**Hand-over after the visit to the regional education authority**

The authority is tendering for a teaching set for its technical schools: a desktop five-axis servo arm with a two-finger gripper, and a stand that holds a camera over the work. Pupils write programs that find, sort and stack three 30 mm wooden cubes on a mat. Expect 2,000 sets a year.

**What it must do**
- Carry 100 g at the fingertips with the arm stretched level, at least 320 mm ahead of the base's turning axis.
- Grip objects up to 45 mm wide.
- Turn at least 100° to each side of straight ahead.
- Stack the three cubes.
- Look straight down on the work. The lens must reach at least 450 mm above the mat, with at least 90 mm of height adjustment.
- Let a teacher stop the arm while the computer keeps running.

**Where it lives**
- Dry classrooms, on smooth laminate desks. Nothing may be screwed or clamped to them.
- The whole set, mat included, stands within 600 x 600 mm and weighs no more than 3.5 kg without its adapter.
- Lessons last 45 minutes. Moves take seconds, with rests between.
- School technicians must be able to change any motor with hand tools.

**What it must fit**
- The schools' 7.5 V, 6 A adapters, with a 5.5 x 2.1 mm plug.
- Their single-board computers: 85 x 56 mm, holes on 58 x 49 mm, 40-pin header.
- Their USB cameras: body 46 x 32 x 19 mm, with no mounting thread.
- Camera and microphone accessories with the standard 1/4-20 thread, which the stand should also take.

**Our side**

We make small sheet-metal and moulded equipment. We do not weld, and no press tools will be made for sheet-metal parts. Sets are put together by hand at benches.

**Design reasoning**

**1. The stretched arm sets the loads.** I choose 101.6 mm from shoulder to elbow, 96.4 mm to the wrist and about 165 mm to the fingertips: 363 mm from the shoulder, 368 mm from the base axis. With estimated masses for upper arm, forearm, wrist, gripper and payload, the shoulder holds (0.05 × 0.05 + 0.115 × 0.15 + 0.075 × 0.24 + 0.12 × 0.285 + 0.1 × 0.363) × 9.81 = 1.06 N m.

**2. A servo at each joint.** Motors in the base with belts would spare the shoulder two 43 g servos, at 112 and 188 mm. That is 0.13 N m, an eighth of the load, for two belt runs that pupils would have to tension. Bought serial servos bring gears, position sensor and driver in one case. I count half the stall torque as usable for the seconds of a move.

| Axis | Needs, N m | Usable, N m |
|---|---|---|
| Base | acceleration only, about 0.03 kg m² | 0.83 |
| Shoulder | 1.06 | 1.22 |
| Elbow | 0.63 | 0.83 |
| Wrist | 0.30 | 0.83 |
| Roll | under 0.05 | 0.83 |

The standard servo's 0.83 N m would fail at the shoulder, so that joint alone gets the 2.45 N m type.

**3. A ring bearing carries the turntable.** The base servo should turn the arm, not hold it up. A 75 x 95 x 10 bearing takes the tilting moment as a couple of about 13 N across its 85 mm mean diameter. Two octagons clamp its outer ring and two discs its inner ring. Lugs of 74.95 mm on the drive disc centre the bearing on the servo's horn. That horn floats on its spline, so the four 31.5 mm posts alone set the height. Tabs stop the turn just past the servo's 120° each way.

**4. Forks of bent sheet, joined by hollow spacers.** A one-sided arm would hang its whole moment on a servo's output shaft. Each pitch joint therefore has a 2 mm aluminium fork on a drive horn and an idler horn. The idler horn slides along its boss and takes up the fork's width. Moulded glass-filled nylon spacers, 20 mm across, join the brackets and let the leads through. At the upper spacer about 0.87 N m puts some 27 N on the most loaded of four 2 mm screws. The shoulder axis stands 20 mm above the turntable, so the 32 mm wide fork, laid flat, clears the 2.4 mm screw heads by 1.6 mm.

**5. Fingers that stay parallel.** Rigid fingers pivoted at the gears would each lean about 11° on a 30 mm cube (15 mm at 80 mm) and touch it only at edges. Instead, each finger rides on a 31 mm crank and a pair of equal links. Two toothed cranks, 25.5 mm apart, move both sides from one 0.78 N m servo, and the jaws open to 55 mm. At half stall, each finger presses a cube with 0.39 / (2 × 0.0266) = 7.3 N. Rubber sleeves then need a friction coefficient of only 0.07 to hold 100 g. At full reach the current limit calls for a lighter grip, but at a coefficient of 0.5 it must not fall below 0.98 / (2 × 0.5) = 1 N a finger.

**6. Hold to the desk without fixings.** Stretched forward, the arm would tip over its front suction cups. The rear pair, 226 mm behind, must hold down about 2 N, and one of them about 3 N when the arm is stretched sideways. They stand on the bare desk, beyond the mat.

**7. One column and an offset boom for the camera.** A bridge over the mat would put a second leg in the arm's sweep. A single column needs ballast: the boom and camera pull with about 0.4 N m, and the 1.4 kg stand on its 74 mm radius resists with 1.0 N m. A steel disc of 110 x 8 mm gives 0.6 kg of that and also serves as the column's nut. The 13 mm tube slides in the 18 mm one. A sleeve on its foot keeps 40 mm engaged at the top of travel. A rubber-faced disc holds the boom's tilt. At a friction coefficient of 0.5 and a 20 mm mean radius it needs 40 N from the knob. A 70 mm rubber sleeve on the boom ends its way back. Spring jaws hold the threadless camera. The column's top and the ball stud carry 1/4-20 threads.

**8. A shared current budget.** All six servos stalled would draw 17.5 A, so the computer must ramp every move. Holding the payload at full reach with a light grip takes up to 4.5 A, and the computer and camera about 1.3 A: 5.8 A of the adapter's 6 A. A board on the computer's header limits the servos to 6 − 1.3 = 4.7 A. A latching stop button on the rear panel makes it cut only the servos.

**9. Leads that follow the joints.** Two runs share the current: board, base, shoulder; and board, elbow, wrist, roll, gripper. Shoulder, elbow and wrist each have a 90 mm loop, of which their travel takes at most 82 mm. Every hole on the way passes a plug. The camera's lead follows boom and column to the computer.

**How the pieces are made**
- Flat and bent sheet: laser-cut 5052 aluminium, with an inner bend radius equal to the thickness. This needs no press tools. Holes beside bends are drilled after bending.
- Drive disc, roll flange, crank teeth: milled, because they locate or mesh.
- Plastic bodies: injection moulded with draft and cored walls. 2,000 sets a year keep a mould in use.
- Posts, plugs, ball and socket: turned from bar. Column and boom: sawn steel tube, with pressed, pinned or screwed ends in place of welds.
- Finger sleeves and boom grip: moulded rubber. Boom stop: cut from rubber tube. Pads, friction washer and mat: die-cut.
- Bought: servos, horns, bearing, cups, grommets, stop button, knobs, inserts and screws.

**Order of assembly and service**
1. Fit cups, posts, base servo and boards to the base plate, then close the cover.
2. Set the drive disc on the servo, then lay on the lower octagon, bearing and upper octagon.
3. Fit the upper disc with its cradle and shoulder servo. Clamp the inner ring first and the outer ring last, where the lugs have put it.
4. Build the forearm with its lead inside. Add upper arm and wrist, then fit the whole to the shoulder.
5. Build the gripper aside and screw it to the roll flange.
6. Build the stand from the foot up.

Every servo is held by screws and has plug-in leads, so hand tools change it. The base servo comes out only after the turntable.

**Check against the brief**
- 100 g at 320 mm: not shown yet. At 368 mm the shoulder has at most 15% in hand, before leads, friction and acceleration, and must not hold this pose for long. A loaded lift there and the servo's heat over a 45-minute lesson are to be tested.
- Objects of 45 mm: met, 55 mm.
- Turn of 100° each way: met with the arm drawn in, 120°; missed with it stretched, since the stand's column is in its way.
- Stacking three cubes: accuracy to be tested. The hand points straight down only to about 170 mm ahead. Farther out, and for the third cube, it leans, so a cube must be picked up at the lean at which it will be set down.
- Camera: met. The lens reaches 504 mm above the mat, with 108 mm of travel.
- 600 x 600 mm: met with the boom forward, as it works, 528 x 532 mm. Drawn fully back, the boom overhangs and makes it about 595 mm. Without the sleeve that stops it there, it would be 665 mm. The arm stretched sideways also reaches beyond the mat, and away from the stand makes it 340 + 368 = 708 mm; the authority must be asked whether the limit binds the moving arm.
- 3.5 kg: met by estimate, 2.78 kg.
- Adapter: its plug fits the 5.5 x 2.1 mm socket, whose rating for 6 A is to be confirmed. The draw is 5.8 A of 6 A by estimate, in work with a light grip; not met until measured. Gripping at half stall at full reach would pass the servos' 4.7 A limit, so the program must ease the grip there. In a jam the inlet can reach 4.7 + 1.3 = 6 A until the board cuts off; a limit of 5 A would let it reach 6.3 A. A partial jam just below the limit could still overheat a servo, so each servo's driver is set to cut off by itself a motor that stays above half its stall torque; below that, the gripper goes on holding its cube. Only 0.2 A is left above the 4.5 A of work, so the draws of servos and computer are both to be measured.
- Computer, camera and 1/4-20 threads: met. The board's holes are on 58 x 49 mm, the sprung jaws grip the 46 mm body, and column and ball stud carry the thread.
- Stop with the computer running: met. The button stands on the outside of the rear panel: under the cover's opening it would be hard to reach, and on the cover's top, the arm laid back would strike it. Its reach is to be tested with teachers.
- No fixing to desks: met. The cups' hold is to be tested on the schools' laminate.
- Motor change with hand tools: met.

Still open: there are no brakes, so the arm sags without power. An unplugged adapter, or the board's cut-off in a jam, can drop it on a hand; drivers that short their motors without supply, or a shoulder spring, must be worked out before release. So that a stop doesn't do the same, the button makes the servos' drivers first short their motors, which brakes them, and the board cuts their supply only when the arm has sunk. From its servo's free speed of 300° a second, the shoulder then sinks at no more than 1.06 / 2.45 × 300 = 130° a second; how hard the arm lands is to be tested. The roll servo's own shaft carries the hand, about 0.14 N m. The column stands within the arm's reach, so programs must keep clear of it. A slip could topple the stand. A safe place for it is missed: the column must move to at least 368 + 21 + 14 = 403 mm from the base axis, for fingertips, cube corner and collar, and the lens's lowest setting must rise from 504 − 108 = 396 mm to at least 78 + 363 + 21 = 462 mm, for shoulder height, raised arm and cube corner. Set 260 mm ahead of the base axis and 308 mm aside, with the mat shifted under its foot, the stand keeps the set to 557 x 532 mm, but the boom grows by about 85 mm, and the taller column, the ballast and the boom's stop have to be worked out for it. Even there, the foot would reach to 403 − 74 = 329 mm from the base axis, in the way of a cube carried low, so it must stand at least 368 + 21 + 74 = 463 mm out. At 300 mm ahead and 353 mm aside, the set takes 597 x 532 mm, and the boom grows by about 140 mm instead. Only the slack of the camera's lead limits how far the stand's settings turn.

The model below has neither the stand's move nor a guard against the arm's drop without power yet. I hold back its release until both are in.

design.py (build123d, millimetres) builds the pieces and their assembly, and ends with product, the parts list, where each made piece names the folder of its shop programs. Its other words: bodies: what moves as one, the first standing still; joins: how the copies of a body hold; joints: a tree, each at 0 in the pose drawn; stops: copies that meet at the end of a range; loops: pins that close a linkage; couples: gears, screws, belts and cables; springs: their two ends; cables: drawn only; order: each copy with the way it comes from, and how far; show: about six seconds of the product at work; yearly: how many are made in a year; spec: the ratings, loads, sizes and flows of such a product; drives: what moves each axis; tools: tool points with their payload. Part 1 of 3:

FILE: design.py
"""Desktop five-axis bus-servo arm with a linkage gripper, and the boom stand that holds its camera."""
import math

from build123d import *


# ---------------------------------------------------------------- axes and pose
SHOULDER_X, SHOULDER_RISE = -5, 20  # J2 from J1, and above the turntable: laid flat, the upper arm swings clear of the screw heads
UPPER_ARM, FOREARM = 101.6, 96.4
BASE_ANGLE, SHOULDER_ANGLE, ELBOW_ANGLE, WRIST_ANGLE = 18.5, 10, 64.5, 66.5
SERVO_SWING, SHOULDER_SWING, WRIST_DOWN = 120, 90, 110  # each way from straight; the wrist's horn is set back, so that its swing ends 3 degrees short of the forearm

# ---------------------------------------------------------------- sheet and holes
SHEET, THIN_SHEET, THICK_SHEET = 2, 1.5, 3  # every bend has one thickness as its inner radius
M2_HOLE, M25_HOLE, M3_HOLE, M4_HOLE, M6_HOLE = 2.2, 2.7, 3.2, 4.3, 6.4
CAMERA_THREAD, CAMERA_PITCH = 6.35, 1.27  # 1/4-20 UNC, the camera and microphone standard
CAMERA_PILOT = (2.4, 2.55)  # radii at the tip and the root of the pin that moulds its tap hole
CAMERA_INSERT_D, CAMERA_INSERT_L = 8, 6.35  # seat of a short 1/4-20 heat-set insert
CLINCH_HOLE = 4.2  # for an M3 clinch nut

# ---------------------------------------------------------------- base
BASE_TOP, BASE_T = 12, 2.5
BASE_BOTTOM = BASE_TOP - BASE_T
BASE_SIDE = [(-72, 35), (-29, 77), (13, 77), (51, 56), (72, 56), (116, 77), (183, 77), (211, 59)]
CUP_D, CUP_STUD = 42, 7.5
CUPS = [(x, s * y) for x, y in ((-24, 69), (202, 54)) for s in (-1, 1)]
LEAD_HOLE_D, LEAD_HOLES = 12.5, [(15, -22), (15, 22)]
GROMMET_D, GROMMET_BORE, GROMMET_LIP = 15.5, 9.5, 1.5  # a bus plug passes the bore
LINK_GROMMET = (6, 8.5, 10)  # bore, groove and rim

# ---------------------------------------------------------------- servos and horns
SERVO_NOSE, SERVO_TAIL, SERVO_W, SERVO_H, SERVO_SPAN = 11.5, 32.5, 23, 25, 37  # span: over both horns
SERVO_BOSS_D, LEAD_IN, CASE_PLAY = 11, 0.6, 0.4  # cases and horns are chamfered, and a bracket is wider than the case in it
SERVO_EARS, SERVO_TAIL_SCREW, SERVO_NOSE_SCREW = 8.5, 30, -9
SERVO_SCREWS = [(x, s * SERVO_EARS) for x in (SERVO_NOSE_SCREW, SERVO_TAIL_SCREW) for s in (-1, 1)]
SERVO_THREAD = 6
BIG_NOSE, BIG_TAIL, BIG_W, BIG_H, BIG_SPAN = 10, 30, 20, 40, 52  # standard 40 x 20 servo case
BIG_SCREWS = [(27, -7.5), (27, 7.5)]
BAND_FROM, BAND_TO, BAND_T = -7, 8, 0.8  # aluminium middle of the shoulder servo
GRIP_CASE_TOP, GRIP_CASE_H, EAR_TOP, EAR_T, EAR_HOLE = -8, 33.5, -13, 2.5, 4.2  # from the horn's face
EAR_SCREWS = [(x, y) for x in (-14, 34) for y in (-5, 5)]  # standard servo ears, 48 x 10
SPLINE_D, SPLINE_TEETH, SHAFT_L, SHAFT_SUNK = 5.9, 25, 8.5, 2  # standard 25T servo spline
HORN_D, HORN_T, HORN_HUB, HORN_PCD, HORN_BORE, HORN_RECESS = 20, 3.5, 4.7, 14, 8.1, 1
PILOT_D, PILOT_H, PILOT_SEAT = 7.95, 0.7, 8  # a drive horn's spigot centres its cheek, or the drive disc by a milled seat
PIVOT_D, PIVOT_SUNK = 5, 1.1  # the boss on which an idler horn turns
IDLER_IN, IDLER_OUT = 1.2, 0.4  # an idler horn floats so far along its boss, and so takes up a fork's width
LIMIT_D, LIMIT_RISE, LIMIT_PITCH = 25, 1.5, 17
PLUG_L, PLUG_W, PLUG_H, PLUG_PITCH = 7.8, 4.5, 6.85, 2  # three-pin bus plug
PLUG_PROUD, PLUG_X, PLUG_APART, PLUG_GRIP, PLUG_WAY = 1, 15, 9, 0.04, 8.4

# ---------------------------------------------------------------- turntable
POST_AF, POST_L, POST_SQUARE, POST_THREAD, POST_DRILLED = 6, 31.5, 70, 8, 10
POSTS = [(a * POST_SQUARE / 2, b * POST_SQUARE / 2) for a in (-1, 1) for b in (-1, 1)]
BEARING_BORE, BEARING_D, BEARING_W, RACE_T = 75, 95, 10, 3.4  # 6815
OCTAGON_AF, UPPER_BORE, LOWER_BORE, DISC_D, DISC_PCD = 113, 84, 89.5, 81.5, 71.6
LUG_D, LUG_BORE, LUG_H, LUG_GAP, LUG_CHAMFER = BEARING_BORE - 0.05, 66, 2, 12, 0.5  # the drive disc's spigot in the bearing
STOP_ANGLE, STOP_W, STOP_H = 132, 5, 3  # tabs that end the turn just past the servo's range
LEAD_WAY_X = 18  # where the leads rise through both discs
LOWER_RING_Z = BASE_TOP + POST_L
BEARING_Z = LOWER_RING_Z + SHEET
UPPER_RING_Z = BEARING_Z + BEARING_W
TABLE_Z = UPPER_RING_Z + SHEET
CRADLE_SCREWS = [(x, y) for x in (-10, 10) for y in (-9, 9)]
CRADLE_LOW, CRADLE_HIGH, CRADLE_STEP = 7.5, SHOULDER_RISE + 11.5, 12

# ---------------------------------------------------------------- links
SHOULDER_WEB, SHOULDER_W, SHOULDER_TIP, SHOULDER_KNEE, SHOULDER_LEAN = 43.6, 32, 12.5, 29, 25
ELBOW_WEB, CHEEK_W, ELBOW_TIP = 30, 25, 15.5
TAIL_WEB, TAIL_FLANGE, TAIL_NOTCH = 36.5, 9.5, 3
UPPER_SPACER, FORE_SPACER = UPPER_ARM - SHOULDER_WEB - ELBOW_WEB, FOREARM - 2 * TAIL_WEB
SPACER_D, SPACER_RIM_D, SPACER_RIM, SPACER_WALL, SPACER_PILOT = 20, 22, 4, 2.3, 1.6
WRIST_WEB, WRIST_HEEL, WRIST_WAIST, WRIST_TAB = 52.5, 23.5, 19, 34
RIVET_PITCH, ELBOW_CLIP, WRIST_CLIP, RIVET_D = 15, -16, 18.5, 3
ROLL_SERVO_Z = WRIST_WEB - SHEET - SERVO_H / 2
FLANGE_Z = ROLL_SERVO_Z + SERVO_SPAN / 2 + LIMIT_RISE

# ---------------------------------------------------------------- gripper; along the hand from J4
FLANGE_FOOT, FLANGE_H, FLANGE_W, TONGUE_T = 2.5, 10.5, 18, 3.5
FLANGE_SCREW_Z, FLANGE_SCREW_Y = 64.5, 5
MODULE, TEETH, SECTOR_TEETH, FIRST_TOOTH, BACKLASH = 1.5, 17, 7, 63.5, 0.25
IDLE_TOOTH = FIRST_TOOTH + 180 / TEETH
CRANK_Y, CRANK_Z, CRANK_L, CRANK_W, CRANK_DISC = MODULE * TEETH / 2, 84, 31, 8.4, 25
LINK_Y, LINK_Z, LINK_W, LINK_EYE = 5, 103, 3, 7
FINGER_T, FINGER_W, FINGER_L, FINGER_SET = 6, 5, 33.5, 2  # length from the link's pivot; the tip is set inward
SLEEVE_L, SLEEVE_WALL, SLEEVE_W, SLEEVE_GRIP = 13.5, 1.5, 11, 0.5
WASHER_T, PIVOT_PLAY, PIN_HOLE = 0.5, 0.1, 3.1
CRANK_X = FINGER_T / 2 + WASHER_T
JAW_INSET = FINGER_SET + FINGER_W / 2 + SLEEVE_WALL - LINK_Y
CUBE, CUBE_SQUEEZE, JAW_OPENING = 30, 0.2, 55
CUBE_REACH, CUBE_TILT = 164, 13


def crank_angle(gap):
    """Angle of the cranks from straight ahead at which the jaws stand this far apart."""
    return math.degrees(math.asin((gap / 2 + JAW_INSET) / CRANK_L))


CRANK_ANGLE = crank_angle(CUBE - CUBE_SQUEEZE)

# ---------------------------------------------------------------- cover and boards
COVER_X, COVER_L, COVER_W, COVER_Z = 133.5, 115, 112, 60
COVER_SCREWS = [(COVER_X + a * 51, b * 50) for a in (-1, 1) for b in (-1, 1)]
PANEL_W, FRONT_FOOT_X, FRONT_TOE_X, REAR_X, REAR_KNEE_Z, REAR_FOOT_X, REAR_FOOT_W = 110, 53, 41, 204.5, 43, 186, 82
FRONT_SCREWS, REAR_SCREWS = [(46, -30), (46, 30)], [(192, -24), (192, 24)]
JACK_Y, JACK_Z, JACK_D = 44, 31, 8  # 5.5 x 2.1 barrel socket
BUTTON_Z, BUTTON_D, BUTTON_DEPTH, BUTTON_THREAD = 29, 16, 22, 12  # latching stop button, amid the rear panel
COMPUTER_X, COMPUTER_Y, COMPUTER_W, COMPUTER_L, COMPUTER_T = 112, -6, 56, 85, 1.4  # origin amid its holes
BOARD_HOLES = [(a * 49 / 2, b * 58 / 2) for a in (-1, 1) for b in (-1, 1)]  # Raspberry Pi and HAT pattern
BOARD_L, BOARD_T, BOARD_CORNER, HEADER_X, HEADER_PITCH = 65, 1.6, 3, -24.5, 2.54
SUPPLY_VOLTS, SUPPLY_AMPS, BUS_AMPS, BUS_LIMIT = 7.5, 6, 4.5, 4.7  # the servos' working current, and the board's limit on it
LOW_PILLAR, HIGH_PILLAR = 6, 11
COMPUTER_Z = BASE_TOP + LOW_PILLAR
BOARD_Z = COMPUTER_Z + COMPUTER_T + HIGH_PILLAR
BUS_SOCKETS, BUS_SOCKET_H, TERMINAL = [(-13.5, 27.5), (0, 27.5)], 10, (21.5, -18)  # on the expansion board

# ---------------------------------------------------------------- mat
MAT_X, MAT_Y, MAT_L, MAT_W, MAT_T, MAT_CORNER = -88.5, 74, 433, 532, 0.5, 1
RED_CUBE, BLUE_CUBE = (-219, 3, 8), (-175, 63, 35)  # x, y and turn

# ---------------------------------------------------------------- stand; heights above the mat
STAND_X, STAND_Y, DRAFT = -153.5, 231, 1
FOOT_D, FOOT_RIM, FOOT_NECK, FOOT_H, FOOT_WALL = 148, 9, 23.5, 26, 2.5
WEIGHT_D, WEIGHT_T, WEIGHT_Z = 110, 8, 1
WEIGHT_PCD, WEIGHT_SINK_D, WEIGHT_SCREW_L, WEIGHT_SCREW_SUNK = 50, 8, 16, 1  # three countersunk screws hold it to the foot
FOOT_BOSS_D, FOOT_PILOT_D, FOOT_PILOT_L = 6.2, 2.4, 9.6
SPIGOT_L, PLUG_FLANGE, SPIGOT_TIGHT, FOOT_THREAD, FOOT_STUD = 20, 2, 0.05, 8, 11
SEAT_Z = WEIGHT_Z + WEIGHT_T + FOOT_WALL
LOWER_D, LOWER_WALL, LOWER_FROM, LOWER_TO, LOWER_THREAD = 18, 1.5, SEAT_Z + PLUG_FLANGE, 188, 12
UPPER_D, UPPER_WALL, UPPER_FROM, UPPER_TO = 13, 1.5, 80, 499.5
GUIDE_R, GUIDE_H, GUIDE_SPIGOT, STUD_L = LOWER_D / 2 - LOWER_WALL - 0.15, 6, 9, 19
GUIDE_PIN_D, GUIDE_PIN_L, GUIDE_PIN_Z = 2, 12, 4
STOP_SLEEVE_D, STOP_SLEEVE_WALL, COLUMN_OVERLAP = 14, 0.4, 40  # so much of the upper tube always stays in the lower
COLLAR_D, COLLAR_Z, COLLAR_L, COLLAR_LIP, COLLAR_THREAD = 28.5, 134, 72, 3, (46, 56)
CONE_FROM, CONE_L, CONE_R, CONE_TAPER = 197, 3.5, 8.3, 0.25  # where collar and split sleeve meet
SLEEVE_PINCH = 0.04  # the sleeve is so much under the tube's size, and clings to it before the collar shuts it
PIVOT_Z, DISC_R, DISC_T, CLAMP_FACE = 485, 31.5, 4, -19
FRICTION_D, FRICTION_BORE, FRICTION_T = 60, 7, 0.5
BARREL_D, BARREL_END = 28, 19
INSERT_D, INSERT_L, INSERT_WALL = 8, 8, 3  # seat of a short M6 heat-set insert
BOOM_X, BOOM_RISE, BOOM_D, BOOM_WALL, BOOM_FROM, BOOM_TO = -29.5, 15.5, 16, 1, -197, 72
SADDLE_L, SADDLE_WALL, SADDLE_SLIT, SADDLE_BOSS = 58, 3.8, 1.5, -36.5
SADDLE_FACE = CLAMP_FACE - FRICTION_T
GRIP_D, GRIP_L, GRIP_END, GRIP_RIM = 23, 44, 4, 1
BOOM_STOP_L = 70  # ends the boom's way back while the set is still within 600
SOCKET_D, SOCKET_L, SOCKET_NOSE, SOCKET_THREAD, SOCKET_THREAD_L, RING_D, RING_L = 26, 40, 2, 20, 7, 21, 8
RING_FLUTES, FLUTE_D, FLUTE_DEEP = 12, 6, 0.4
BALL_D, BALL_SUNK, MOUTH_D, NOTCH_W, WING_AT = 17, 5.5, 15.2, 6.2, 24
NECK_D, NECK_FOOT_D, NECK_L, NECK_FILLET, BALL_STUD = 4.4, 6, 15, 1, 30.5
THUMB_D, THUMB_H, HOLDER_DROP = 29, 6.5, 23.5
HOLDER_L, HOLDER_W, HOLDER_T, JAW_T, JAW_H, JAW_GAP, PAD_T = 67, 36, 11, 9, 22, 3.5, 1.5
ROD_X, ROD_D, ROD_L, ROD_IN_JAW, ROD_STOP, SPRING_SEAT = 12.5, 3, 60, 6, 13, -18
ROD_HEAD_D, ROD_HEAD_H = 6.2, 1.6
SPRING_D, SPRING_WIRE, SPRING_COILS, SPRING_FREE = 4.6, 0.6, 40, 65  # the pair grips the camera with 18 N
JAW_RIB_PITCH, JAW_RIB, LEDGE_L = 8.2, 1.6, 5  # two ribs of each jaw run on as ledges, on which the camera's back lies
JAW_FACE = HOLDER_L / 2 - JAW_T
ROD_HEAD = ROD_L - JAW_FACE - ROD_IN_JAW
CAMERA_L, CAMERA_W, CAMERA_H, CAMERA_DROP, LENS_D, LENS_H = 46.3, 32, 19, 13, 19, 8.5
CAMERA_SEAM, LENS_NOTCHES = 14, 36

UP = (Align.CENTER, Align.CENTER, Align.MIN)
DOWN = (Align.CENTER, Align.CENTER, Align.MAX)


def polar(r, angle):
    return r * math.cos(math.radians(angle)), r * math.sin(math.radians(angle))


def drafted(length, angle=DRAFT):
    return length * math.tan(math.radians(angle))


def both(points):
    """Each point and its mirror image across the second axis."""
    return [(s * a, b) for a, b in points for s in (-1, 1)]


def revolved(profile):
    """The solid of a profile of (radius, z) points about Z; a third number rounds that corner."""
    with BuildPart() as solid:
        with BuildSketch(Plane.XZ) as section:
            Polygon(*[p[:2] for p in profile], align=None)
            for r, z, radius in (p for p in profile if len(p) > 2):
                fillet(section.vertices().sort_by_distance((r, z, 0))[0], radius)
        revolve(axis=Axis.Z)
    return solid.part


def strip(line, t):
    """Section of a sheet t thick that is bent along this middle line."""
    with BuildSketch() as section:
        with BuildLine():
            FilletPolyline(*line, radius=1.5 * t)
        trace(line_width=t)
    return section.sketch


def horn_holes():
    """A centre hole ringed by eight, for a horn."""
    with BuildSketch() as holes:
        Circle(HORN_BORE / 2)
        with PolarLocations(HORN_PCD / 2, 8):
            Circle(M2_HOLE / 2)
    return holes.sketch


def spacer_holes():
    """Four holes for a link spacer, round an opening that lets a bus plug through"""
    with BuildSketch() as holes:
        RectangleRounded(PLUG_WAY, PLUG_WAY, 2)
        with Locations(*HORN_SCREWS):
            Circle(M2_HOLE / 2)
    return holes.sketch


HORN_SCREWS = [polar(HORN_PCD / 2, a) for a in range(0, 360, 90)]
DISC_SCREWS = [polar(DISC_PCD / 2, a) for a in range(0, 360, 90)]


# ================================================================ base and cover
def make_base_plate():
    with BuildPart() as plate:
        with BuildSketch() as outline:
            Polygon(*[(x, -y) for x, y in BASE_SIDE], *BASE_SIDE[::-1], align=None)
            fillet(outline.vertices(), 5)
            with Locations(*CUPS):
                Circle(M4_HOLE / 2, mode=Mode.SUBTRACT)
            with Locations(*POSTS, *FRONT_SCREWS, *REAR_SCREWS, (12, -67), (12, 67), (-51, -10), (-51, 10), (180, -24), (180, 24)):
                Circle(M3_HOLE / 2, mode=Mode.SUBTRACT)
            with Locations(*[(COMPUTER_X + x, COMPUTER_Y + y) for x, y in BOARD_HOLES]):
                Circle(M25_HOLE / 2, mode=Mode.SUBTRACT)
            with Locations((148, -68), (148, 68)):
                SlotOverall(60, M3_HOLE, mode=Mode.SUBTRACT)
            with Locations((70, 0)):
                SlotOverall(18, M3_HOLE, rotation=90, mode=Mode.SUBTRACT)
            # Window for the base servo's pivot and plugs, its screws and its leads
            with Locations((9, 0)):
                RectangleRounded(28, 21, 2, mode=Mode.SUBTRACT)
            Circle(SERVO_BOSS_D / 2 + 0.5, mode=Mode.SUBTRACT)
            with Locations(*SERVO_SCREWS):
                Circle(M2_HOLE / 2, mode=Mode.SUBTRACT)
            with Locations(*LEAD_HOLES):
                Circle(LEAD_HOLE_D / 2, mode=Mode.SUBTRACT)
        extrude(amount=BASE_T)
    return plate.part


def make_cover_top():
    with BuildPart() as top:
        with BuildSketch():
            RectangleRounded(COVER_L, COVER_W, 5)
            SlotOverall(48, 29, mode=Mode.SUBTRACT)
            with Locations(*[(x, y) for x in (-40.5, -24.5, 8) for y in (-34, 34)]):
                SlotOverall(19, M3_HOLE, rotation=90, mode=Mode.SUBTRACT)
            with Locations((-40.5, 0), (40.5, 0)):
                SlotOverall(19, M3_HOLE, mode=Mode.SUBTRACT)
            with Locations(*[(x, y) for x in (-8, 40.5) for y in (-42, -26, 26, 42)], *[(x - COVER_X, y) for x, y in COVER_SCREWS]):
                Circle(M3_HOLE / 2, mode=Mode.SUBTRACT)
        extrude(amount=THIN_SHEET)
    return top.part


FOOT_LINE, LID_LINE, LID_FLANGE = BASE_TOP + THIN_SHEET / 2, COVER_Z - THIN_SHEET / 2, 12
FRONT_LINE = [(FRONT_TOE_X, FOOT_LINE), (FRONT_FOOT_X, FOOT_LINE), (COVER_X - COVER_L / 2 - 1, LID_LINE), (COVER_X - COVER_L / 2 + LID_FLANGE, LID_LINE)]
REAR_LINE = [(REAR_FOOT_X, FOOT_LINE), (REAR_X, FOOT_LINE), (REAR_X, REAR_KNEE_Z), (COVER_X + COVER_L / 2 + 1, LID_LINE), (COVER_X + COVER_L / 2 - LID_FLANGE, LID_LINE)]
FRONT_SLOPE = Plane(origin=(FRONT_FOOT_X, 0, FOOT_LINE), x_dir=(0, 1, 0), z_dir=(LID_LINE - FOOT_LINE, 0, FRONT_FOOT_X - FRONT_LINE[2][0]))
FRONT_SLOT_Y, FRONT_SLOT_UP, REAR_SLOT_Y, REAR_SLOT_Z = 27, 28, 24, 30


def make_front_panel():
    with BuildPart() as panel:
        with BuildSketch(Plane.XZ):
            add(strip(FRONT_LINE, THIN_SHEET))
        extrude(amount=PANEL_W / 2, both=True)
        fillet([e for e in panel.edges().filter_by(Axis.Z) if min(abs(e.center().X - p[0]) for p in FRONT_LINE[::3]) < 0.01], 4)
        with BuildSketch(FRONT_SLOPE):
            with Locations(*both([(FRONT_SLOT_Y, FRONT_SLOT_UP)])):
                RectangleRounded(31, 8, 3)
        extrude(amount=THIN_SHEET, both=True, mode=Mode.SUBTRACT)
        with Locations(*[(x, y, BASE_TOP) for x, y in FRONT_SCREWS], *[(x, y, COVER_Z) for x, y in COVER_SCREWS[:2]]):
            Cylinder(CLINCH_HOLE / 2, 2 * THIN_SHEET, mode=Mode.SUBTRACT)
    return panel.part


def make_rear_panel():
    with BuildPart() as panel:
        with BuildSketch(Plane.XZ):
            add(strip(REAR_LINE, THIN_SHEET))
        extrude(amount=PANEL_W / 2, both=True)
        with BuildSketch(Plane.YZ.offset(REAR_X)):
            with Locations(*both([(REAR_FOOT_W / 2 + 10, BASE_TOP)])):
                RectangleRounded(20, 19, 2)  # room for the nuts of the rear cups
            with Locations(*both([(REAR_SLOT_Y, REAR_SLOT_Z)])):
                SlotOverall(22, 6)
            with GridLocations(1, 7.5, 1, 2):
                with Locations((-JACK_Y, JACK_Z - 1)):
                    Circle(4.5 / 2)
            with Locations((JACK_Y, JACK_Z)):
                Circle(JACK_D / 2 + 0.1)
            with Locations((0, BUTTON_Z)):
                Circle(BUTTON_D / 2 + 0.1)
        extrude(amount=REAR_X - REAR_FOOT_X + 1, both=True, mode=Mode.SUBTRACT)
        fillet([e for e in panel.edges().filter_by(Axis.Z) if min(abs(e.center().X - p[0]) for p in REAR_LINE[::4]) < 0.01], 4)
        with Locations(*[(x, y, BASE_TOP) for x, y in REAR_SCREWS], *[(x, y, COVER_Z) for x, y in COVER_SCREWS[2:]]):
            Cylinder(CLINCH_HOLE / 2, 2 * THIN_SHEET, mode=Mode.SUBTRACT)
    return panel.part


def make_expansion_board():
    with BuildPart() as board:
        with BuildSketch():
            RectangleRounded(COMPUTER_W, BOARD_L, BOARD_CORNER)
            with Locations(*BOARD_HOLES):
                Circle(M25_HOLE / 2, mode=Mode.SUBTRACT)
        extrude(amount=BOARD_T)
    return board.part


# ================================================================ turntable
def make_post():
    with BuildPart() as post:
        with BuildSketch():
            RegularPolygon(POST_AF / 2, 6, major_radius=False)
        extrude(amount=POST_L)
        for end in (Plane.XY.offset(POST_L), Plane.YX):
            with Locations(end):  # M3 in each end
                Cylinder(3 / 2, POST_THREAD, align=DOWN, mode=Mode.SUBTRACT)
                Cylinder(2.5 / 2, POST_DRILLED, align=DOWN, mode=Mode.SUBTRACT)
    return post.part


def make_octagon(bore, stops=False):
    with BuildPart() as ring:
        with BuildSketch() as outline:
            RegularPolygon(OCTAGON_AF / 2, 8, major_radius=False, rotation=22.5)
            fillet(outline.vertices(), 2)
            Circle(bore / 2, mode=Mode.SUBTRACT)
            if stops:
                with PolarLocations(bore / 2, 2, -STOP_ANGLE, 2 * STOP_ANGLE, endpoint=True):
                    RectangleRounded(2 * STOP_H, STOP_W, 1)
            with Locations(*POSTS):
                Circle(M3_HOLE / 2, mode=Mode.SUBTRACT)
        extrude(amount=SHEET)
    return ring.part


def make_upper_octagon():
    return make_octagon(UPPER_BORE)


def make_lower_octagon():
    return make_octagon(LOWER_BORE, stops=True)


def drive_disc_outline():
    with BuildSketch() as outline:
        Circle(DISC_D / 2)
        with Locations((DISC_D / 2, 0)):
            RectangleRounded(2 * STOP_H, STOP_W, 1)
        with Locations((LEAD_WAY_X, 0)):
            Circle(LEAD_HOLE_D / 2, mode=Mode.SUBTRACT)
        with Locations((9, -17), (9, 17)):
            RectangleRounded(8, 6, 1.5, mode=Mode.SUBTRACT)
    return outline.sketch


def make_drive_disc():
    """Sits on the base horn's pilot; its four lugs centre the bearing's inner ring on the servo's shaft"""
    r, top = LUG_D / 2, SHEET + LUG_H
    with BuildPart() as disc:
        extrude(drive_disc_outline(), amount=SHEET)
        add(revolved([(LUG_BORE / 2, SHEET), (r, SHEET), (r, top - LUG_CHAMFER), (r - LUG_CHAMFER, top), (LUG_BORE / 2, top)]))
        with Locations((0, 0, SHEET)):
            for turn in (0, 90):
                Box(DISC_D, LUG_GAP, LUG_H, rotation=(0, 0, turn), align=UP, mode=Mode.SUBTRACT)  # the screws pass between the lugs
        Hole(PILOT_SEAT / 2)
        with Locations(*HORN_SCREWS):
            Hole(M2_HOLE / 2)
        with Locations(*DISC_SCREWS):
            Hole(CLINCH_HOLE / 2)
    return disc.part


def make_upper_disc():
    with BuildPart() as disc:
        with BuildSketch():
            Circle(DISC_D / 2)
            with Locations(*DISC_SCREWS):
                Circle(M3_HOLE / 2, mode=Mode.SUBTRACT)
            with Locations(*CRADLE_SCREWS):
                Circle(M2_HOLE / 2, mode=Mode.SUBTRACT)
            with Locations((LEAD_WAY_X, 0)):
                Circle(LEAD_HOLE_D / 2, mode=Mode.SUBTRACT)
        extrude(amount=SHEET)
    return disc.part


def u_line(inside, t, web, tip):
    """Middle line (y, z) of a U-bracket whose web has its outer face at z = web and whose cheeks end at z = tip."""
    y, z = (inside + t) / 2, web + math.copysign(t / 2, tip - web)
    return [(-y, tip), (-y, z), (y, z), (y, tip)]


CRADLE_INSIDE, TAIL_INSIDE = BIG_H + CASE_PLAY, SERVO_H + CASE_PLAY
CRADLE_LINE = u_line(CRADLE_INSIDE, THIN_SHEET, 0, CRADLE_HIGH)


def make_cradle():
    front, step, back = SHOULDER_X - BIG_NOSE, SHOULDER_X + CRADLE_STEP, SHOULDER_X + BIG_TAIL + 0.5
    with BuildPart() as cradle:
        with BuildSketch(Plane.YZ):
            add(strip(CRADLE_LINE, THIN_SHEET))
        extrude(amount=back, both=True)
        with BuildSketch(Plane.XZ) as cheek:
            Polygon((front, 0), (back, 0), (back, CRADLE_HIGH), (step, CRADLE_HIGH), (step, CRADLE_LOW), (front, CRADLE_LOW), align=None)
            fillet([v for v in cheek.vertices() if v.Y > 1], 2)
            with Locations((SHOULDER_X, SHOULDER_RISE)):
                with Locations(*BIG_SCREWS, (BIG_SCREWS[0][0], 0), (20, BIG_SCREWS[0][1])):
                    Circle(M2_HOLE / 2, mode=Mode.SUBTRACT)
        extrude(amount=BIG_H, both=True, mode=Mode.INTERSECT)
        with BuildSketch():
            with Locations(*CRADLE_SCREWS):
                Circle(M2_HOLE / 2)
            with Locations((back, 0)):  # room for the upper disc's grommet
                SlotCenterToCenter(2 * (back - LEAD_WAY_X), GROMMET_D + 1)
        extrude(amount=THIN_SHEET, mode=Mode.SUBTRACT)
    return cradle.part


# ================================================================ links
SHOULDER_Y, SHOULDER_TOP = (BIG_SPAN + SHEET) / 2, SHOULDER_WEB - SHEET / 2
SHOULDER_IN = SHOULDER_Y - drafted(SHOULDER_TOP - SHOULDER_KNEE, SHOULDER_LEAN)
SHOULDER_LINE = [(-SHOULDER_Y, -SHOULDER_TIP), (-SHOULDER_Y, SHOULDER_KNEE), (-SHOULDER_IN, SHOULDER_TOP), (SHOULDER_IN, SHOULDER_TOP), (SHOULDER_Y, SHOULDER_KNEE), (SHOULDER_Y, -SHOULDER_TIP)]
ELBOW_LINE = u_line(SERVO_SPAN, SHEET, -ELBOW_WEB, ELBOW_TIP)
TAIL_LINE = u_line(TAIL_INSIDE, THIN_SHEET, TAIL_WEB, TAIL_WEB - TAIL_FLANGE)
WRIST_LINE = u_line(SERVO_SPAN, SHEET, WRIST_WEB, -CHEEK_W / 2)
ELBOW_HOLES, TAIL_HOLES, WRIST_HOLES = both([(9.5, -23)]), both([(SERVO_EARS, SERVO_TAIL_SCREW)]), [(9.5, 45), (-18.5, 45)]  # beside the bends


def make_shoulder_bracket():
    with BuildPart() as bracket:
        with BuildSketch(Plane.YZ):
            add(strip(SHOULDER_LINE, SHEET))
        extrude(amount=SHOULDER_W / 2, both=True)
        fillet(bracket.edges().filter_by(Axis.Y).group_by(Axis.Z)[0], SHOULDER_TIP)
        with BuildSketch(Plane.XZ):
            add(horn_holes())
            with Locations(*both([(12.8, 0)])):
                Circle(M2_HOLE / 2)
            with Locations(*both([(RIVET_PITCH / 2, 16.5)])):
                Circle(RIVET_D / 2)
        extrude(amount=BIG_SPAN, both=True, mode=Mode.SUBTRACT)
        for side in (-1, 1):
            middle = (0, side * (SHOULDER_Y + SHOULDER_IN) / 2, (SHOULDER_KNEE + SHOULDER_TOP) / 2)
            out, up = polar(1, SHOULDER_LEAN)
            with Locations(Plane(origin=middle, x_dir=(1, 0, 0), z_dir=(0, side * out, up))):
                with Locations(*both([(12.8, 0)])):
                    Cylinder(M2_HOLE / 2, 2 * SHEET, mode=Mode.SUBTRACT)
        with BuildSketch(Plane.XY.offset(SHOULDER_WEB)):
            add(spacer_holes())
        extrude(amount=-SHEET, mode=Mode.SUBTRACT)
    return bracket.part


def make_elbow_bracket():
    with BuildPart() as bracket:
        with BuildSketch(Plane.YZ):
            add(strip(ELBOW_LINE, SHEET))
        extrude(amount=CHEEK_W / 2, both=True)
        with BuildSketch(Plane.XZ):
            with Locations((0, ELBOW_TIP - ELBOW_WEB - CHEEK_W / 2)):
                SlotCenterToCenter(2 * ELBOW_WEB, CHEEK_W, rotation=90)
            add(horn_holes(), mode=Mode.SUBTRACT)
            with Locations(*ELBOW_HOLES, *both([(8, 8.5)])):  # kept clear of the bend and the rim
                Circle(M2_HOLE / 2, mode=Mode.SUBTRACT)
            with Locations(*both([(RIVET_PITCH / 2, ELBOW_CLIP)])):
                Circle(RIVET_D / 2, mode=Mode.SUBTRACT)
        extrude(amount=SERVO_SPAN, both=True, mode=Mode.INTERSECT)
        with BuildSketch(Plane.XY.offset(-ELBOW_WEB)):
            add(spacer_holes())
        extrude(amount=SHEET, mode=Mode.SUBTRACT)
    return bracket.part


def make_tail_bracket():
    with BuildPart() as bracket:
        with BuildSketch(Plane.YZ):
            add(strip(TAIL_LINE, THIN_SHEET))
        extrude(amount=SERVO_W / 2, both=True)
        with BuildSketch(Plane.XZ) as flange:
            with Locations((0, TAIL_WEB - TAIL_FLANGE)):
                Rectangle(SERVO_W, TAIL_FLANGE, align=(Align.CENTER, Align.MIN))
                RectangleRounded(11, 2 * TAIL_NOTCH, 1.5, mode=Mode.SUBTRACT)
            fillet(flange.vertices().group_by(Axis.Y)[0], 1.4)
            with Locations(*TAIL_HOLES):
                Circle(M2_HOLE / 2, mode=Mode.SUBTRACT)
        extrude(amount=SERVO_H, both=True, mode=Mode.INTERSECT)
        with BuildSketch(Plane.XY.offset(TAIL_WEB)):
            add(spacer_holes())
        extrude(amount=-THIN_SHEET, mode=Mode.SUBTRACT)
    return bracket.part


def make_wrist_bracket():
    edge, bend = CHEEK_W / 2, WRIST_WEB - 2 * SHEET - 1
    with BuildPart() as bracket:
        with BuildSketch(Plane.YZ):
            add(strip(WRIST_LINE, SHEET))
        extrude(amount=WRIST_HEEL, both=True)
        with BuildSketch(Plane.XZ):
            Polygon((edge, 0), (edge, WRIST_WEB), (-WRIST_HEEL, WRIST_WEB), (-WRIST_HEEL, bend), (-edge, WRIST_WAIST), (-edge, 0), align=None)
            Circle(edge)
            add(horn_holes(), mode=Mode.SUBTRACT)
            with Locations(*WRIST_HOLES, *both([(9.5, 11)])):
                Circle(M2_HOLE / 2, mode=Mode.SUBTRACT)
            with Locations(*both([(RIVET_PITCH / 2, WRIST_CLIP)])):
                Circle(RIVET_D / 2, mode=Mode.SUBTRACT)
        extrude(amount=SERVO_SPAN, both=True, mode=Mode.INTERSECT)
        with BuildSketch(Plane.XY.offset(WRIST_WEB)):  # tab for the roll servo's tail
            with Locations((-WRIST_TAB / 2, 0)):
                RectangleRounded(WRIST_TAB, SERVO_W + 1, 2)
        extrude(amount=-SHEET)
        with BuildSketch(Plane.XY.offset(WRIST_WEB)):
            with Locations((-10, 0)):
                RectangleRounded(32, 15, 4)
            with Locations(*[(-x, y) for x, y in SERVO_SCREWS]):
                Circle(M2_HOLE / 2)
        extrude(amount=-SHEET, mode=Mode.SUBTRACT)
    return bracket.part


def make_spacer(length):
    """Hollow, with a boss round each screw's pilot hole; the leads run up its middle."""
    half, r, rim, slope = length / 2, SPACER_D / 2, SPACER_RIM_D / 2, drafted(length / 2, 0.6)
    with BuildPart() as spacer:
        add(revolved([(r - SPACER_WALL, 0), (r, 0), (r, half - SPACER_RIM - 1), (rim, half - SPACER_RIM), (rim, half), (r - SPACER_WALL + slope, half)]))
        with Locations(*HORN_SCREWS):
            Cone(2.4, 2.4 - slope, half, align=UP)
            Cone(SPACER_PILOT / 2 - slope, SPACER_PILOT / 2, half, align=UP, mode=Mode.SUBTRACT)
        mirror(about=Plane.XY)
    return spacer.part


def make_upper_spacer():
    return make_spacer(UPPER_SPACER)


def make_forearm_spacer():
    return make_spacer(FORE_SPACER)


# ================================================================ gripper
TONGUE_IN, TONGUE_OUT, FLANGE_STOCK_X = THICK_SHEET / 2, THICK_SHEET / 2 + TONGUE_T, LIMIT_D / 2 + 0.5
FLANGE_SECTION = [(FLANGE_STOCK_X, 0), (FLANGE_STOCK_X, FLANGE_FOOT), (TONGUE_OUT, FLANGE_FOOT), (TONGUE_OUT, FLANGE_H), (TONGUE_IN, FLANGE_H), (TONGUE_IN, FLANGE_FOOT), (-FLANGE_STOCK_X, FLANGE_FOOT), (-FLANGE_STOCK_X, 0)]


def make_roll_flange():
    """The gripper frame stands on its foot, and two screws draw it against the tongue; the frame's back is free"""
    with BuildPart() as flange:
        with BuildSketch(Plane.XZ):
            Polygon(*FLANGE_SECTION, align=None)
        extrude(amount=FLANGE_W / 2, both=True)
        Cylinder(LIMIT_D / 2, FLANGE_H, align=UP, mode=Mode.INTERSECT)
        with Locations(*both([(LIMIT_PITCH / 2, 0)])):
            Cylinder(M3_HOLE / 2, FLANGE_FOOT, align=UP, mode=Mode.SUBTRACT)
        with Locations(Plane.YZ):
            with Locations(*both([(FLANGE_SCREW_Y, FLANGE_SCREW_Z - FLANGE_Z)])):
                Cylinder(M3_HOLE / 2, TONGUE_OUT, align=UP, mode=Mode.SUBTRACT)
    return flange.part


FRAME_EARS = [(CRANK_Y - x, CRANK_Z + y) for x, y in EAR_SCREWS]
FRAME_IDLE, FRAME_PIVOTS, FRAME_ROOT = (-CRANK_Y, CRANK_Z), both([(LINK_Y, LINK_Z)]), both([(FLANGE_SCREW_Y, FLANGE_SCREW_Z)])


def make_gripper_frame():
    root, neck, rear, front, nose = FLANGE_Z + FLANGE_FOOT, FLANGE_W / 2, CRANK_Z - 13, CRANK_Z + 13, LINK_Z + 5
    left, right = FRAME_EARS[-1][0] - 4.5, FRAME_EARS[0][0] + 4.5
    with BuildPart() as frame:
        with BuildSketch() as outline:
            Polygon((neck, root), (neck, root + 3), (17, rear), (right, rear), (right, front), (17, front), (neck, nose), (-neck, nose), (-17, front), (left, front), (left, rear + 2), (-neck, root + 3), (-neck, root), align=None)
            fillet([v for v in outline.vertices() if v.Y > root + 1], 3)
            with Locations((CRANK_Y, CRANK_Z)):
                Circle(HORN_D / 2 + 0.4, mode=Mode.SUBTRACT)
            with Locations((0, rear), (0, front)):
                Circle(2, mode=Mode.SUBTRACT)
            with Locations(*FRAME_PIVOTS):
                Circle(PIN_HOLE / 2, mode=Mode.SUBTRACT)
            with Locations(FRAME_IDLE, *FRAME_ROOT):
                Circle(3 / 2, mode=Mode.SUBTRACT)  # M3
            with Locations(*FRAME_EARS):
                Circle(4 / 2, mode=Mode.SUBTRACT)  # M4
        extrude(amount=THICK_SHEET)
    return frame.part


def tooth():
    """One 20 degree involute tooth along +X; an arc follows each flank."""
    pitch_r = MODULE * TEETH / 2
    base_r = pitch_r * math.cos(math.radians(20))

    def half_angle(r):
        involute = lambda a: math.tan(a) - a
        return math.degrees((math.pi * MODULE - BACKLASH) / 4 / pitch_r + involute(math.radians(20)) - involute(math.acos(base_r / r)))

    flank = [polar(r, half_angle(r)) for r in (base_r, pitch_r + 0.2 * MODULE, pitch_r + MODULE)]
    foot = polar(pitch_r - 1.6 * MODULE, half_angle(base_r))
    with BuildSketch() as shape:
        with BuildLine():
            Polyline((foot[0], 0), foot, flank[0])
            ThreePointArc(*flank)
            Line(flank[-1], (flank[-1][0], 0))
            mirror(about=Plane.XZ)
        make_face()
    return shape.sketch


def make_crank(first_tooth):
    with BuildPart() as crank:
        with BuildSketch():
            Circle(CRANK_DISC / 2)
            Polygon((0, 0), *[polar(CRANK_DISC, a) for a in (0, 70, 140, first_tooth + (SECTOR_TEETH - 0.2) * 360 / TEETH)], align=None, mode=Mode.SUBTRACT)
            Circle(MODULE * (TEETH / 2 - 1.25))
            with PolarLocations(0, SECTOR_TEETH, first_tooth, SECTOR_TEETH * 360 / TEETH):
                add(tooth())
            with Locations((CRANK_L / 2, 0)):
                SlotCenterToCenter(CRANK_L, CRANK_W)
            with Locations(*HORN_SCREWS[::2]):
                Circle(M2_HOLE / 2, mode=Mode.SUBTRACT)
            with Locations((0, 0), (CRANK_L, 0)):
                Circle(M3_HOLE / 2, mode=Mode.SUBTRACT)
        extrude(amount=THICK_SHEET)
    return crank.part


def make_drive_crank():
    return make_crank(FIRST_TOOTH)


def make_idle_crank():
    return make_crank(IDLE_TOOTH)


def make_link():
    with BuildPart() as link:
        with BuildSketch() as outline:
            with Locations((CRANK_L / 2, 0)):
                Rectangle(CRANK_L, LINK_W)
            with Locations((0, 0), (CRANK_L, 0)):
                Circle(LINK_EYE / 2)
            fillet([v for v in outline.vertices() if abs(abs(v.Y) - LINK_W / 2) < 0.01], 2)
            with Locations((0, 0), (CRANK_L, 0)):
                Circle(M3_HOLE / 2, mode=Mode.SUBTRACT)
        extrude(amount=SHEET)
    return link.part


FINGER_PIVOTS = [(0, 0), (CRANK_Y - LINK_Y, CRANK_Z - LINK_Z)]  # for the links and the crank; x points outward
SLEEVE_FROM = FINGER_L + SLEEVE_WALL - SLEEVE_L


def make_finger():
    half, inner, outer = FINGER_W / 2, -FINGER_SET - FINGER_W / 2, -FINGER_SET + FINGER_W / 2
    with BuildPart() as finger:
        with BuildSketch() as outline:
            with Locations(Vector(FINGER_PIVOTS[1]) / 2):
                SlotCenterPoint((0, 0), Vector(FINGER_PIVOTS[1]) / 2, CRANK_W)
            Polygon((-half, 0), (CRANK_W / 2, -2), (half, 6), (outer, SLEEVE_FROM - 3), (outer, FINGER_L), (inner, FINGER_L), (inner, SLEEVE_FROM - 3), (-half, 6), align=None)
            fillet(outline.vertices().group_by(Axis.Y)[-1], 1.5)
            Circle(PIN_HOLE / 2, mode=Mode.SUBTRACT)
            with Locations(FINGER_PIVOTS[1]):
                Circle(3 / 2, mode=Mode.SUBTRACT)  # M3
        extrude(amount=FINGER_T)
    return finger.part

def make_finger_sleeve():
    """A rubber paddle, stretched over the finger's tip; it opens toward -Z."""
    with BuildPart() as sleeve:
        with BuildSketch(Plane.YZ) as paddle:
            Rectangle(SLEEVE_W, SLEEVE_L, align=(Align.CENTER, Align.MIN))
            fillet(paddle.vertices().group_by(Axis.Y)[-1], 5)
        extrude(amount=FINGER_W / 2 + SLEEVE_WALL, both=True)
        fillet([e for e in sleeve.edges() if abs(e.center().X) > FINGER_W / 2 and e.center().Z > 0.1], 1.5)
        with BuildSketch(Plane.XZ) as pocket:
            Rectangle(FINGER_W - SLEEVE_GRIP, SLEEVE_L - SLEEVE_WALL, align=(Align.CENTER, Align.MIN))
            fillet(pocket.vertices().group_by(Axis.Y)[-1], 1.5)
        extrude(amount=(FINGER_T - SLEEVE_GRIP) / 2, both=True, mode=Mode.SUBTRACT)
    return sleeve.part


# ================================================================ mat and cubes
def make_mat():
    with BuildPart() as mat:
        with BuildSketch():
            RectangleRounded(MAT_L, MAT_W, MAT_CORNER)
        extrude(amount=MAT_T)
    return mat.part


def make_cube():
    with BuildPart() as cube:
        Box(CUBE, CUBE, CUBE)
        fillet(cube.edges().filter_by(Axis.Z), 1)
        chamfer(cube.faces().filter_by(Axis.Z).edges(), 0.3)
    return cube.part


# ================================================================ stand
WEIGHT_SCREWS = [polar(WEIGHT_PCD / 2, a) for a in range(0, 360, 120)]


def make_foot():
    r, seat, bore, neck = FOOT_D / 2, WEIGHT_Z + WEIGHT_T, LOWER_D / 2 + 0.1, FOOT_NECK
    hub = bore + FOOT_WALL
    with BuildPart() as foot:
        add(revolved([(r, 0), (r - 0.4, FOOT_RIM, 2), (16, neck, 12), (hub - 1, FOOT_H), (bore + 0.2, FOOT_H), (bore, SEAT_Z), (FOOT_THREAD / 2 + 0.3, SEAT_Z), (FOOT_THREAD / 2 + 0.3, seat),
                      (hub, seat), (hub + 0.3, neck - 1.5), (r - FOOT_WALL - 0.3, FOOT_RIM - 2), (r - FOOT_WALL, 0)]))
        with BuildPart(mode=Mode.PRIVATE) as rib:  # ribs that bear on the weight
            with BuildSketch(Plane.XY.offset(seat)):
                with Locations((35, 0)):
                    Rectangle(48, 1.2)
            extrude(amount=FOOT_H - seat, taper=-0.6)
            add(revolved([(0, 0), (r - FOOT_WALL, 0), (r - FOOT_WALL, FOOT_RIM - 1), (16, neck - 1), (0, neck - 1)]), mode=Mode.INTERSECT)
        with PolarLocations(0, 6):
            add(rib.part)
        with Locations(*[(x, y, seat) for x, y in WEIGHT_SCREWS]):  # bosses for the weight's screws
            Cone(FOOT_BOSS_D / 2, FOOT_BOSS_D / 2 + drafted(FOOT_PILOT_L + 1.4), FOOT_PILOT_L + 1.4, align=UP)
            Cone(FOOT_PILOT_D / 2, FOOT_PILOT_D / 2 - drafted(FOOT_PILOT_L, 0.6), FOOT_PILOT_L, align=UP, mode=Mode.SUBTRACT)
    return foot.part


def make_weight():
    """Screwed into the foot, it is also the column's nut"""
    with BuildPart() as weight:
        Cylinder(WEIGHT_D / 2, WEIGHT_T, align=UP)
        Cylinder(FOOT_THREAD / 2, WEIGHT_T, align=UP, mode=Mode.SUBTRACT)
        with Locations(*[Pos(x, y) * Rot(180, 0, 0) for x, y in WEIGHT_SCREWS]):
            CounterSinkHole(M3_HOLE / 2, WEIGHT_SINK_D / 2, counter_sink_angle=90)
    return weight.part


def tube(d, wall, length):
    with BuildPart() as piece:
        Cylinder(d / 2, length, align=UP)
        Cylinder(d / 2 - wall, length, align=UP, mode=Mode.SUBTRACT)
    return piece.part


def make_lower_tube():
    return tube(LOWER_D, LOWER_WALL, LOWER_TO - LOWER_FROM)


def make_upper_tube():
    with BuildPart() as upper:
        add(tube(UPPER_D, UPPER_WALL, UPPER_TO - UPPER_FROM))
        with Locations(Plane.YZ * Pos(0, GUIDE_PIN_Z)):
            Cylinder(GUIDE_PIN_D / 2, UPPER_D, mode=Mode.SUBTRACT)  # for the guide cap's pin
    return upper.part


def make_stop_sleeve():
    """Stands on the guide cap, over its pin, and ends the column's rise under the split sleeve"""
    return tube(STOP_SLEEVE_D, STOP_SLEEVE_WALL, COLUMN_OVERLAP)


def make_boom():
    return tube(BOOM_D, BOOM_WALL, BOOM_TO - BOOM_FROM)


# Tube ends: the tube's bore, the flange's diameter and height, and the thread's diameter, pitch and length
FOOT_PLUG = (LOWER_D - 2 * LOWER_WALL, LOWER_D - 0.2, PLUG_FLANGE, FOOT_THREAD, 1.25, FOOT_STUD)
TOP_STUD = (UPPER_D - 2 * UPPER_WALL, UPPER_D - 0.2, PLUG_FLANGE, CAMERA_THREAD, CAMERA_PITCH, STUD_L)
BOOM_PLUG = (BOOM_D - 2 * BOOM_WALL, RING_D, RING_L, SOCKET_THREAD, 1, SOCKET_THREAD_L)


def make_tube_end(bore, flange_d, flange_h, thread, pitch, length):
    """A knurled spigot that is pressed into the tube below z = 0, a flange, and a stud with a relief."""
    r, stud, root, tip = (bore + SPIGOT_TIGHT) / 2, thread / 2, thread / 2 - 0.7 * pitch, flange_h + length
    with BuildPart() as end:
        add(revolved([(0, -SPIGOT_L), (r - 0.5, -SPIGOT_L), (r, 1 - SPIGOT_L), (r, 0), (flange_d / 2, 0), (flange_d / 2, flange_h), (root, flange_h), (root, flange_h + 2),
                      (stud, flange_h + 2), (stud, tip - 0.7 * pitch), (root, tip), (0, tip)]))
    return end.part


def make_foot_plug():
    return make_tube_end(*FOOT_PLUG)


def make_top_stud():
    return make_tube_end(*TOP_STUD)


FLUTE_R = (RING_D + FLUTE_D) / 2 - FLUTE_DEEP


def make_boom_plug():
    with BuildPart() as plug:
        add(make_tube_end(*BOOM_PLUG))
        with PolarLocations(FLUTE_R, RING_FLUTES):
            Cylinder(FLUTE_D / 2, RING_L, align=UP, mode=Mode.SUBTRACT)
    return plug.part


GUIDE_PIN_HOLE = GUIDE_PIN_D + 0.2


def make_guide_cap(drilled=True):
    """Pinned into the upper tube's foot, it guides it in the lower tube and carries the stop sleeve"""
    r, spigot = GUIDE_R, UPPER_D / 2 - UPPER_WALL - 0.05
    with BuildPart() as cap:
        add(revolved([(r - 2.4, -GUIDE_H), (r - 0.06, -GUIDE_H), (r, 0), (spigot, 0), (spigot, GUIDE_SPIGOT - 2), (spigot - 0.5, GUIDE_SPIGOT), (spigot - 2, GUIDE_SPIGOT), (spigot - 1.8, -2), (r - 2.5, -2.5)]))
        if drilled:
            with Locations(Plane.YZ * Pos(0, GUIDE_PIN_Z)):
                Cylinder(GUIDE_PIN_HOLE / 2, UPPER_D, mode=Mode.SUBTRACT)
    return cap.part


def make_collar(threaded=True):
    r, bore, cone = COLLAR_D / 2, LOWER_D / 2 - 0.5, CONE_FROM - COLLAR_Z
    lip = CONE_R - CONE_TAPER * (COLLAR_L - COLLAR_LIP - cone)
    start, end = COLLAR_THREAD
    with BuildPart() as collar:
        add(revolved([(r - 2.7, 0), (r, 0), (r - 0.1, 5), (r - 1, 6), (r - 1.6, 52), (10.6, COLLAR_L, 1.5), (lip + 0.1, COLLAR_L), (lip, COLLAR_L - COLLAR_LIP),
                      (CONE_R, cone), (bore if threaded else bore - 0.15, cone - 1), (bore, start), (r - 4, start - 4)]))
        with BuildPart(mode=Mode.PRIVATE) as rib:
            with BuildSketch(Plane.XY.offset(4)):
                with Locations((r - 1.4, 0)):
                    Ellipse(1.2, 2.6)
            with BuildSketch(Plane.XY.offset(51)):
                with Locations((r - 1.7, 0)):
                    Ellipse(1, 2)
            with BuildSketch(Plane.XY.offset(60)):
                with Locations((r - 3.4, 0)):
                    Ellipse(0.6, 1)
            loft(ruled=True)
        with PolarLocations(0, 6):
            add(rib.part)
        if threaded:
            with Locations((0, 0, start - 2)):
                Cylinder(LOWER_D / 2, end - start + 2, align=UP, mode=Mode.SUBTRACT)  # M18 x 1
    return collar.part


SLEEVE_WIDEST = CONE_FROM - LOWER_TO - 2  # below the cone, so that the gate's mark stays clear of the collar


def make_split_sleeve():
    """The collar's cone shuts it on the upper tube"""
    cone, bore = CONE_FROM - LOWER_TO, (UPPER_D - SLEEVE_PINCH) / 2
    with BuildPart() as sleeve:
        add(revolved([(bore + 0.12, 0), (CONE_R - 0.1, 0), (CONE_R + 0.02, SLEEVE_WIDEST), (CONE_R, cone), (CONE_R - CONE_TAPER * CONE_L, cone + CONE_L), (bore, cone + CONE_L), (bore, cone)]))
        with BuildSketch(Plane.YZ):
            Polygon((-1, 0), (1, 0), (0.8, cone + CONE_L), (-0.8, cone + CONE_L), align=None)
        extrude(amount=LOWER_D, mode=Mode.SUBTRACT)
    return sleeve.part


COLUMN_BOSS = BARREL_D / 2 + 1


def make_clamp_body():
    """Sits on the column; its disc faces -X, and a brass insert goes into each end of its barrel."""
    r, back, bore, wall, boss = BARREL_D / 2, CLAMP_FACE + DISC_T, UPPER_D / 2 + 0.15, 2.6, INSERT_D / 2 + INSERT_WALL
    with BuildPart() as body:
        with Locations(Plane.YZ):
            add(revolved([(0, CLAMP_FACE), (DISC_R, CLAMP_FACE), (DISC_R - 0.2, back - 0.3, 1), (r + 0.2, back + 0.3, 2), (r - 0.3, BARREL_END, 1), (0, BARREL_END)]))
        with BuildPart(mode=Mode.PRIVATE) as pockets:  # cored from both ends
            with Locations(Plane.YZ):
                for end in (CLAMP_FACE, BARREL_END):
                    floor = math.copysign(wall / 2, end)
                    add(revolved([(boss, end), (r - wall - 0.2, end), (r - wall - 0.5, floor), (boss + 0.3, floor)]))
            Cylinder(bore + wall, BARREL_D, mode=Mode.SUBTRACT)
        add(pockets.part, mode=Mode.SUBTRACT)
        add(revolved([(0, -COLUMN_BOSS), (bore + wall - 0.3, -COLUMN_BOSS), (bore + wall, 3 - r), (bore + wall, r - 3), (bore + wall - 0.3, COLUMN_BOSS), (0, COLUMN_BOSS)]))
        add(revolved([(0, -COLUMN_BOSS), (bore + 0.16, -COLUMN_BOSS), (bore, 0), (bore + 0.16, COLUMN_BOSS), (0, COLUMN_BOSS)]), mode=Mode.SUBTRACT)
        with Locations(Plane.YZ):
            for end in (CLAMP_FACE, BARREL_END):
                seat = end - math.copysign(INSERT_L, end)
                add(revolved([(0, 0), (M6_HOLE / 2, 0), (M6_HOLE / 2, seat), (INSERT_D / 2, seat), (INSERT_D / 2, end), (0, end)]), mode=Mode.SUBTRACT)
    return body.part


def make_friction_washer():
    with BuildPart() as washer:
        Cylinder(FRICTION_D / 2, FRICTION_T, align=UP)
        Cylinder(FRICTION_BORE / 2, FRICTION_T, align=UP, mode=Mode.SUBTRACT)
    return washer.part


SADDLE_HOLE = [(M6_HOLE / 2 + 0.2, SADDLE_BOSS), (M6_HOLE / 2, SADDLE_FACE - DISC_T - SADDLE_SLIT / 2), (M6_HOLE / 2 + 0.1, SADDLE_FACE)]


def make_saddle():
    """A disc and a slit sleeve for the boom; one screw shuts the sleeve and presses the disc."""
    back, slope = SADDLE_FACE - DISC_T, drafted(SADDLE_L / 2, 0.6)
    flap = back - SADDLE_SLIT
    with BuildPart() as saddle:
        with BuildSketch(Plane.XY):
            Polygon((SADDLE_FACE, 0), (SADDLE_FACE, DISC_R), (back + 0.4, DISC_R), (back, 0), align=None)
        extrude(amount=DISC_R, both=True)
        Cylinder(DISC_R, 4 * DISC_R, rotation=(0, 90, 0), mode=Mode.INTERSECT)
        for y, less in ((0, 0), (SADDLE_L / 2, slope)):
            with BuildSketch(Plane.XZ.offset(-y)):
                with Locations((BOOM_X, BOOM_RISE)):
                    Circle(BOOM_D / 2 + SADDLE_WALL - less)
        loft()
        for y, low, less in ((0, -8, 0), (SADDLE_L / 2, 5, slope)):
            with BuildSketch(Plane.XZ.offset(-y)):
                Polygon((flap - DISC_T + less, low), (flap - less, low), (flap - less, BOOM_RISE), (flap - DISC_T + less, BOOM_RISE), align=None)
        loft()
        split(bisect_by=Plane.YZ.offset(SADDLE_FACE), keep=Keep.BOTTOM)
        for y, more in ((0, 0), (SADDLE_L / 2, slope)):
            with BuildSketch(Plane.XZ.offset(-y)):
                Polygon((flap - more, -10), (back + y * 0.4 / DISC_R, -10), (back + y * 0.4 / DISC_R, BOOM_RISE), (flap - more, BOOM_RISE), align=None)
        loft(mode=Mode.SUBTRACT)
        mirror(about=Plane.XZ)
        with Locations(Plane.YZ):
            add(revolved([(0, SADDLE_BOSS), (7, SADDLE_BOSS, 0.8), (7.3, flap - 1), (0, flap - 1)]))
            add(revolved([(0, SADDLE_BOSS), *SADDLE_HOLE, (0, SADDLE_FACE)]), mode=Mode.SUBTRACT)
        with Locations(Plane.ZX * Pos(BOOM_RISE, BOOM_X)):
            bore = BOOM_D / 2 + 0.02
            add(revolved([(0, -DISC_R), (bore + slope, -DISC_R), (bore, -4), (bore, 4), (bore + slope, DISC_R), (0, DISC_R)]), mode=Mode.SUBTRACT)
    return saddle.part


def make_boom_grip():
    r, bore = GRIP_D / 2, BOOM_D / 2 - 0.2
    with BuildPart() as grip:
        add(revolved([(bore + 0.5, 0), (r, 0, GRIP_RIM), (r - 0.4, GRIP_L, 5), (0, GRIP_L), (0, GRIP_L - GRIP_END), (bore, GRIP_L - GRIP_END), (bore, 1)]))
    return grip.part


def make_boom_stop():
    """A rubber sleeve that clings to the boom and bears on the boom plug's ring"""
    return tube(RING_D, (RING_D - BOOM_D) / 2 + 0.1, BOOM_STOP_L)


def make_thumb_nut(d_low, d_high, height, ribs, hub, tip, root):
    """A ring and a hub on a web, open at the top; hub, tip and root are the radii of the hub and of its bore's ends."""
    low, high, web = d_low / 2, d_high / 2, 2.5
    with BuildPart() as nut:
        add(revolved([(tip, 0), (low, 0, 0.8), (high, height), (high - 1.8, height), (low - 1.8, web), (hub + 0.2, web), (hub, height), (root, height)]))
        if ribs:
            with PolarLocations(low - 0.2, ribs):
                with Locations((0, 0, 1)):
                    Cone(0.7, high - low + 0.7, height - 1, align=UP)
    return nut.part


CAP_NUT_H = 12


def make_cap_nut(threaded=True):
    return make_thumb_nut(18, 18.8, CAP_NUT_H, 8, 5.2, *([CAMERA_THREAD / 2] * 2 if threaded else CAMERA_PILOT))


def make_lock_wheel():
    """A jam nut: screwed down on the holder, it keeps the holder from turning on the stud."""
    return make_thumb_nut(THUMB_D - 0.4, THUMB_D, THUMB_H, 0, 6.2, CAMERA_INSERT_D / 2, CAMERA_INSERT_D / 2)


SOCKET_BORE = BALL_D + 0.2
SOCKET_INSIDE = [(MOUTH_D / 2 + 1.2, 0), (MOUTH_D / 2, 1.2), (MOUTH_D / 2, BALL_SUNK - 3.9), (SOCKET_BORE / 2, BALL_SUNK - 1.9), (SOCKET_BORE / 2, SOCKET_L - 11),
                 (SOCKET_THREAD / 2 - 0.5, SOCKET_L - 11), (SOCKET_THREAD / 2 - 0.5, SOCKET_L - 8), (SOCKET_THREAD / 2, SOCKET_L - 8), (SOCKET_THREAD / 2, SOCKET_L)]


def make_ball_socket():
    """Its mouth is at z = 0; the notch for the stem faces -Y, the wing screw +Y."""
    r = SOCKET_D / 2
    with BuildPart() as socket:
        add(revolved([*SOCKET_INSIDE, (r - 1, SOCKET_L), (r, SOCKET_L - 1), (r, 0, SOCKET_NOSE)]))
        with BuildSketch(Plane.XZ):
            SlotCenterToCenter(2 * BALL_SUNK, NOTCH_W, rotation=90)
        extrude(amount=r, mode=Mode.SUBTRACT)
        with Locations(Plane.ZX * Pos(WING_AT, 0)):
            Cylinder(4 / 2, r, align=UP, mode=Mode.SUBTRACT)  # M4
    return socket.part


BALL_FLAT, BALL_COLLAR_D, BALL_COLLAR_H, NECK_WAIST = 7.8, 10, 1.5, 9.5
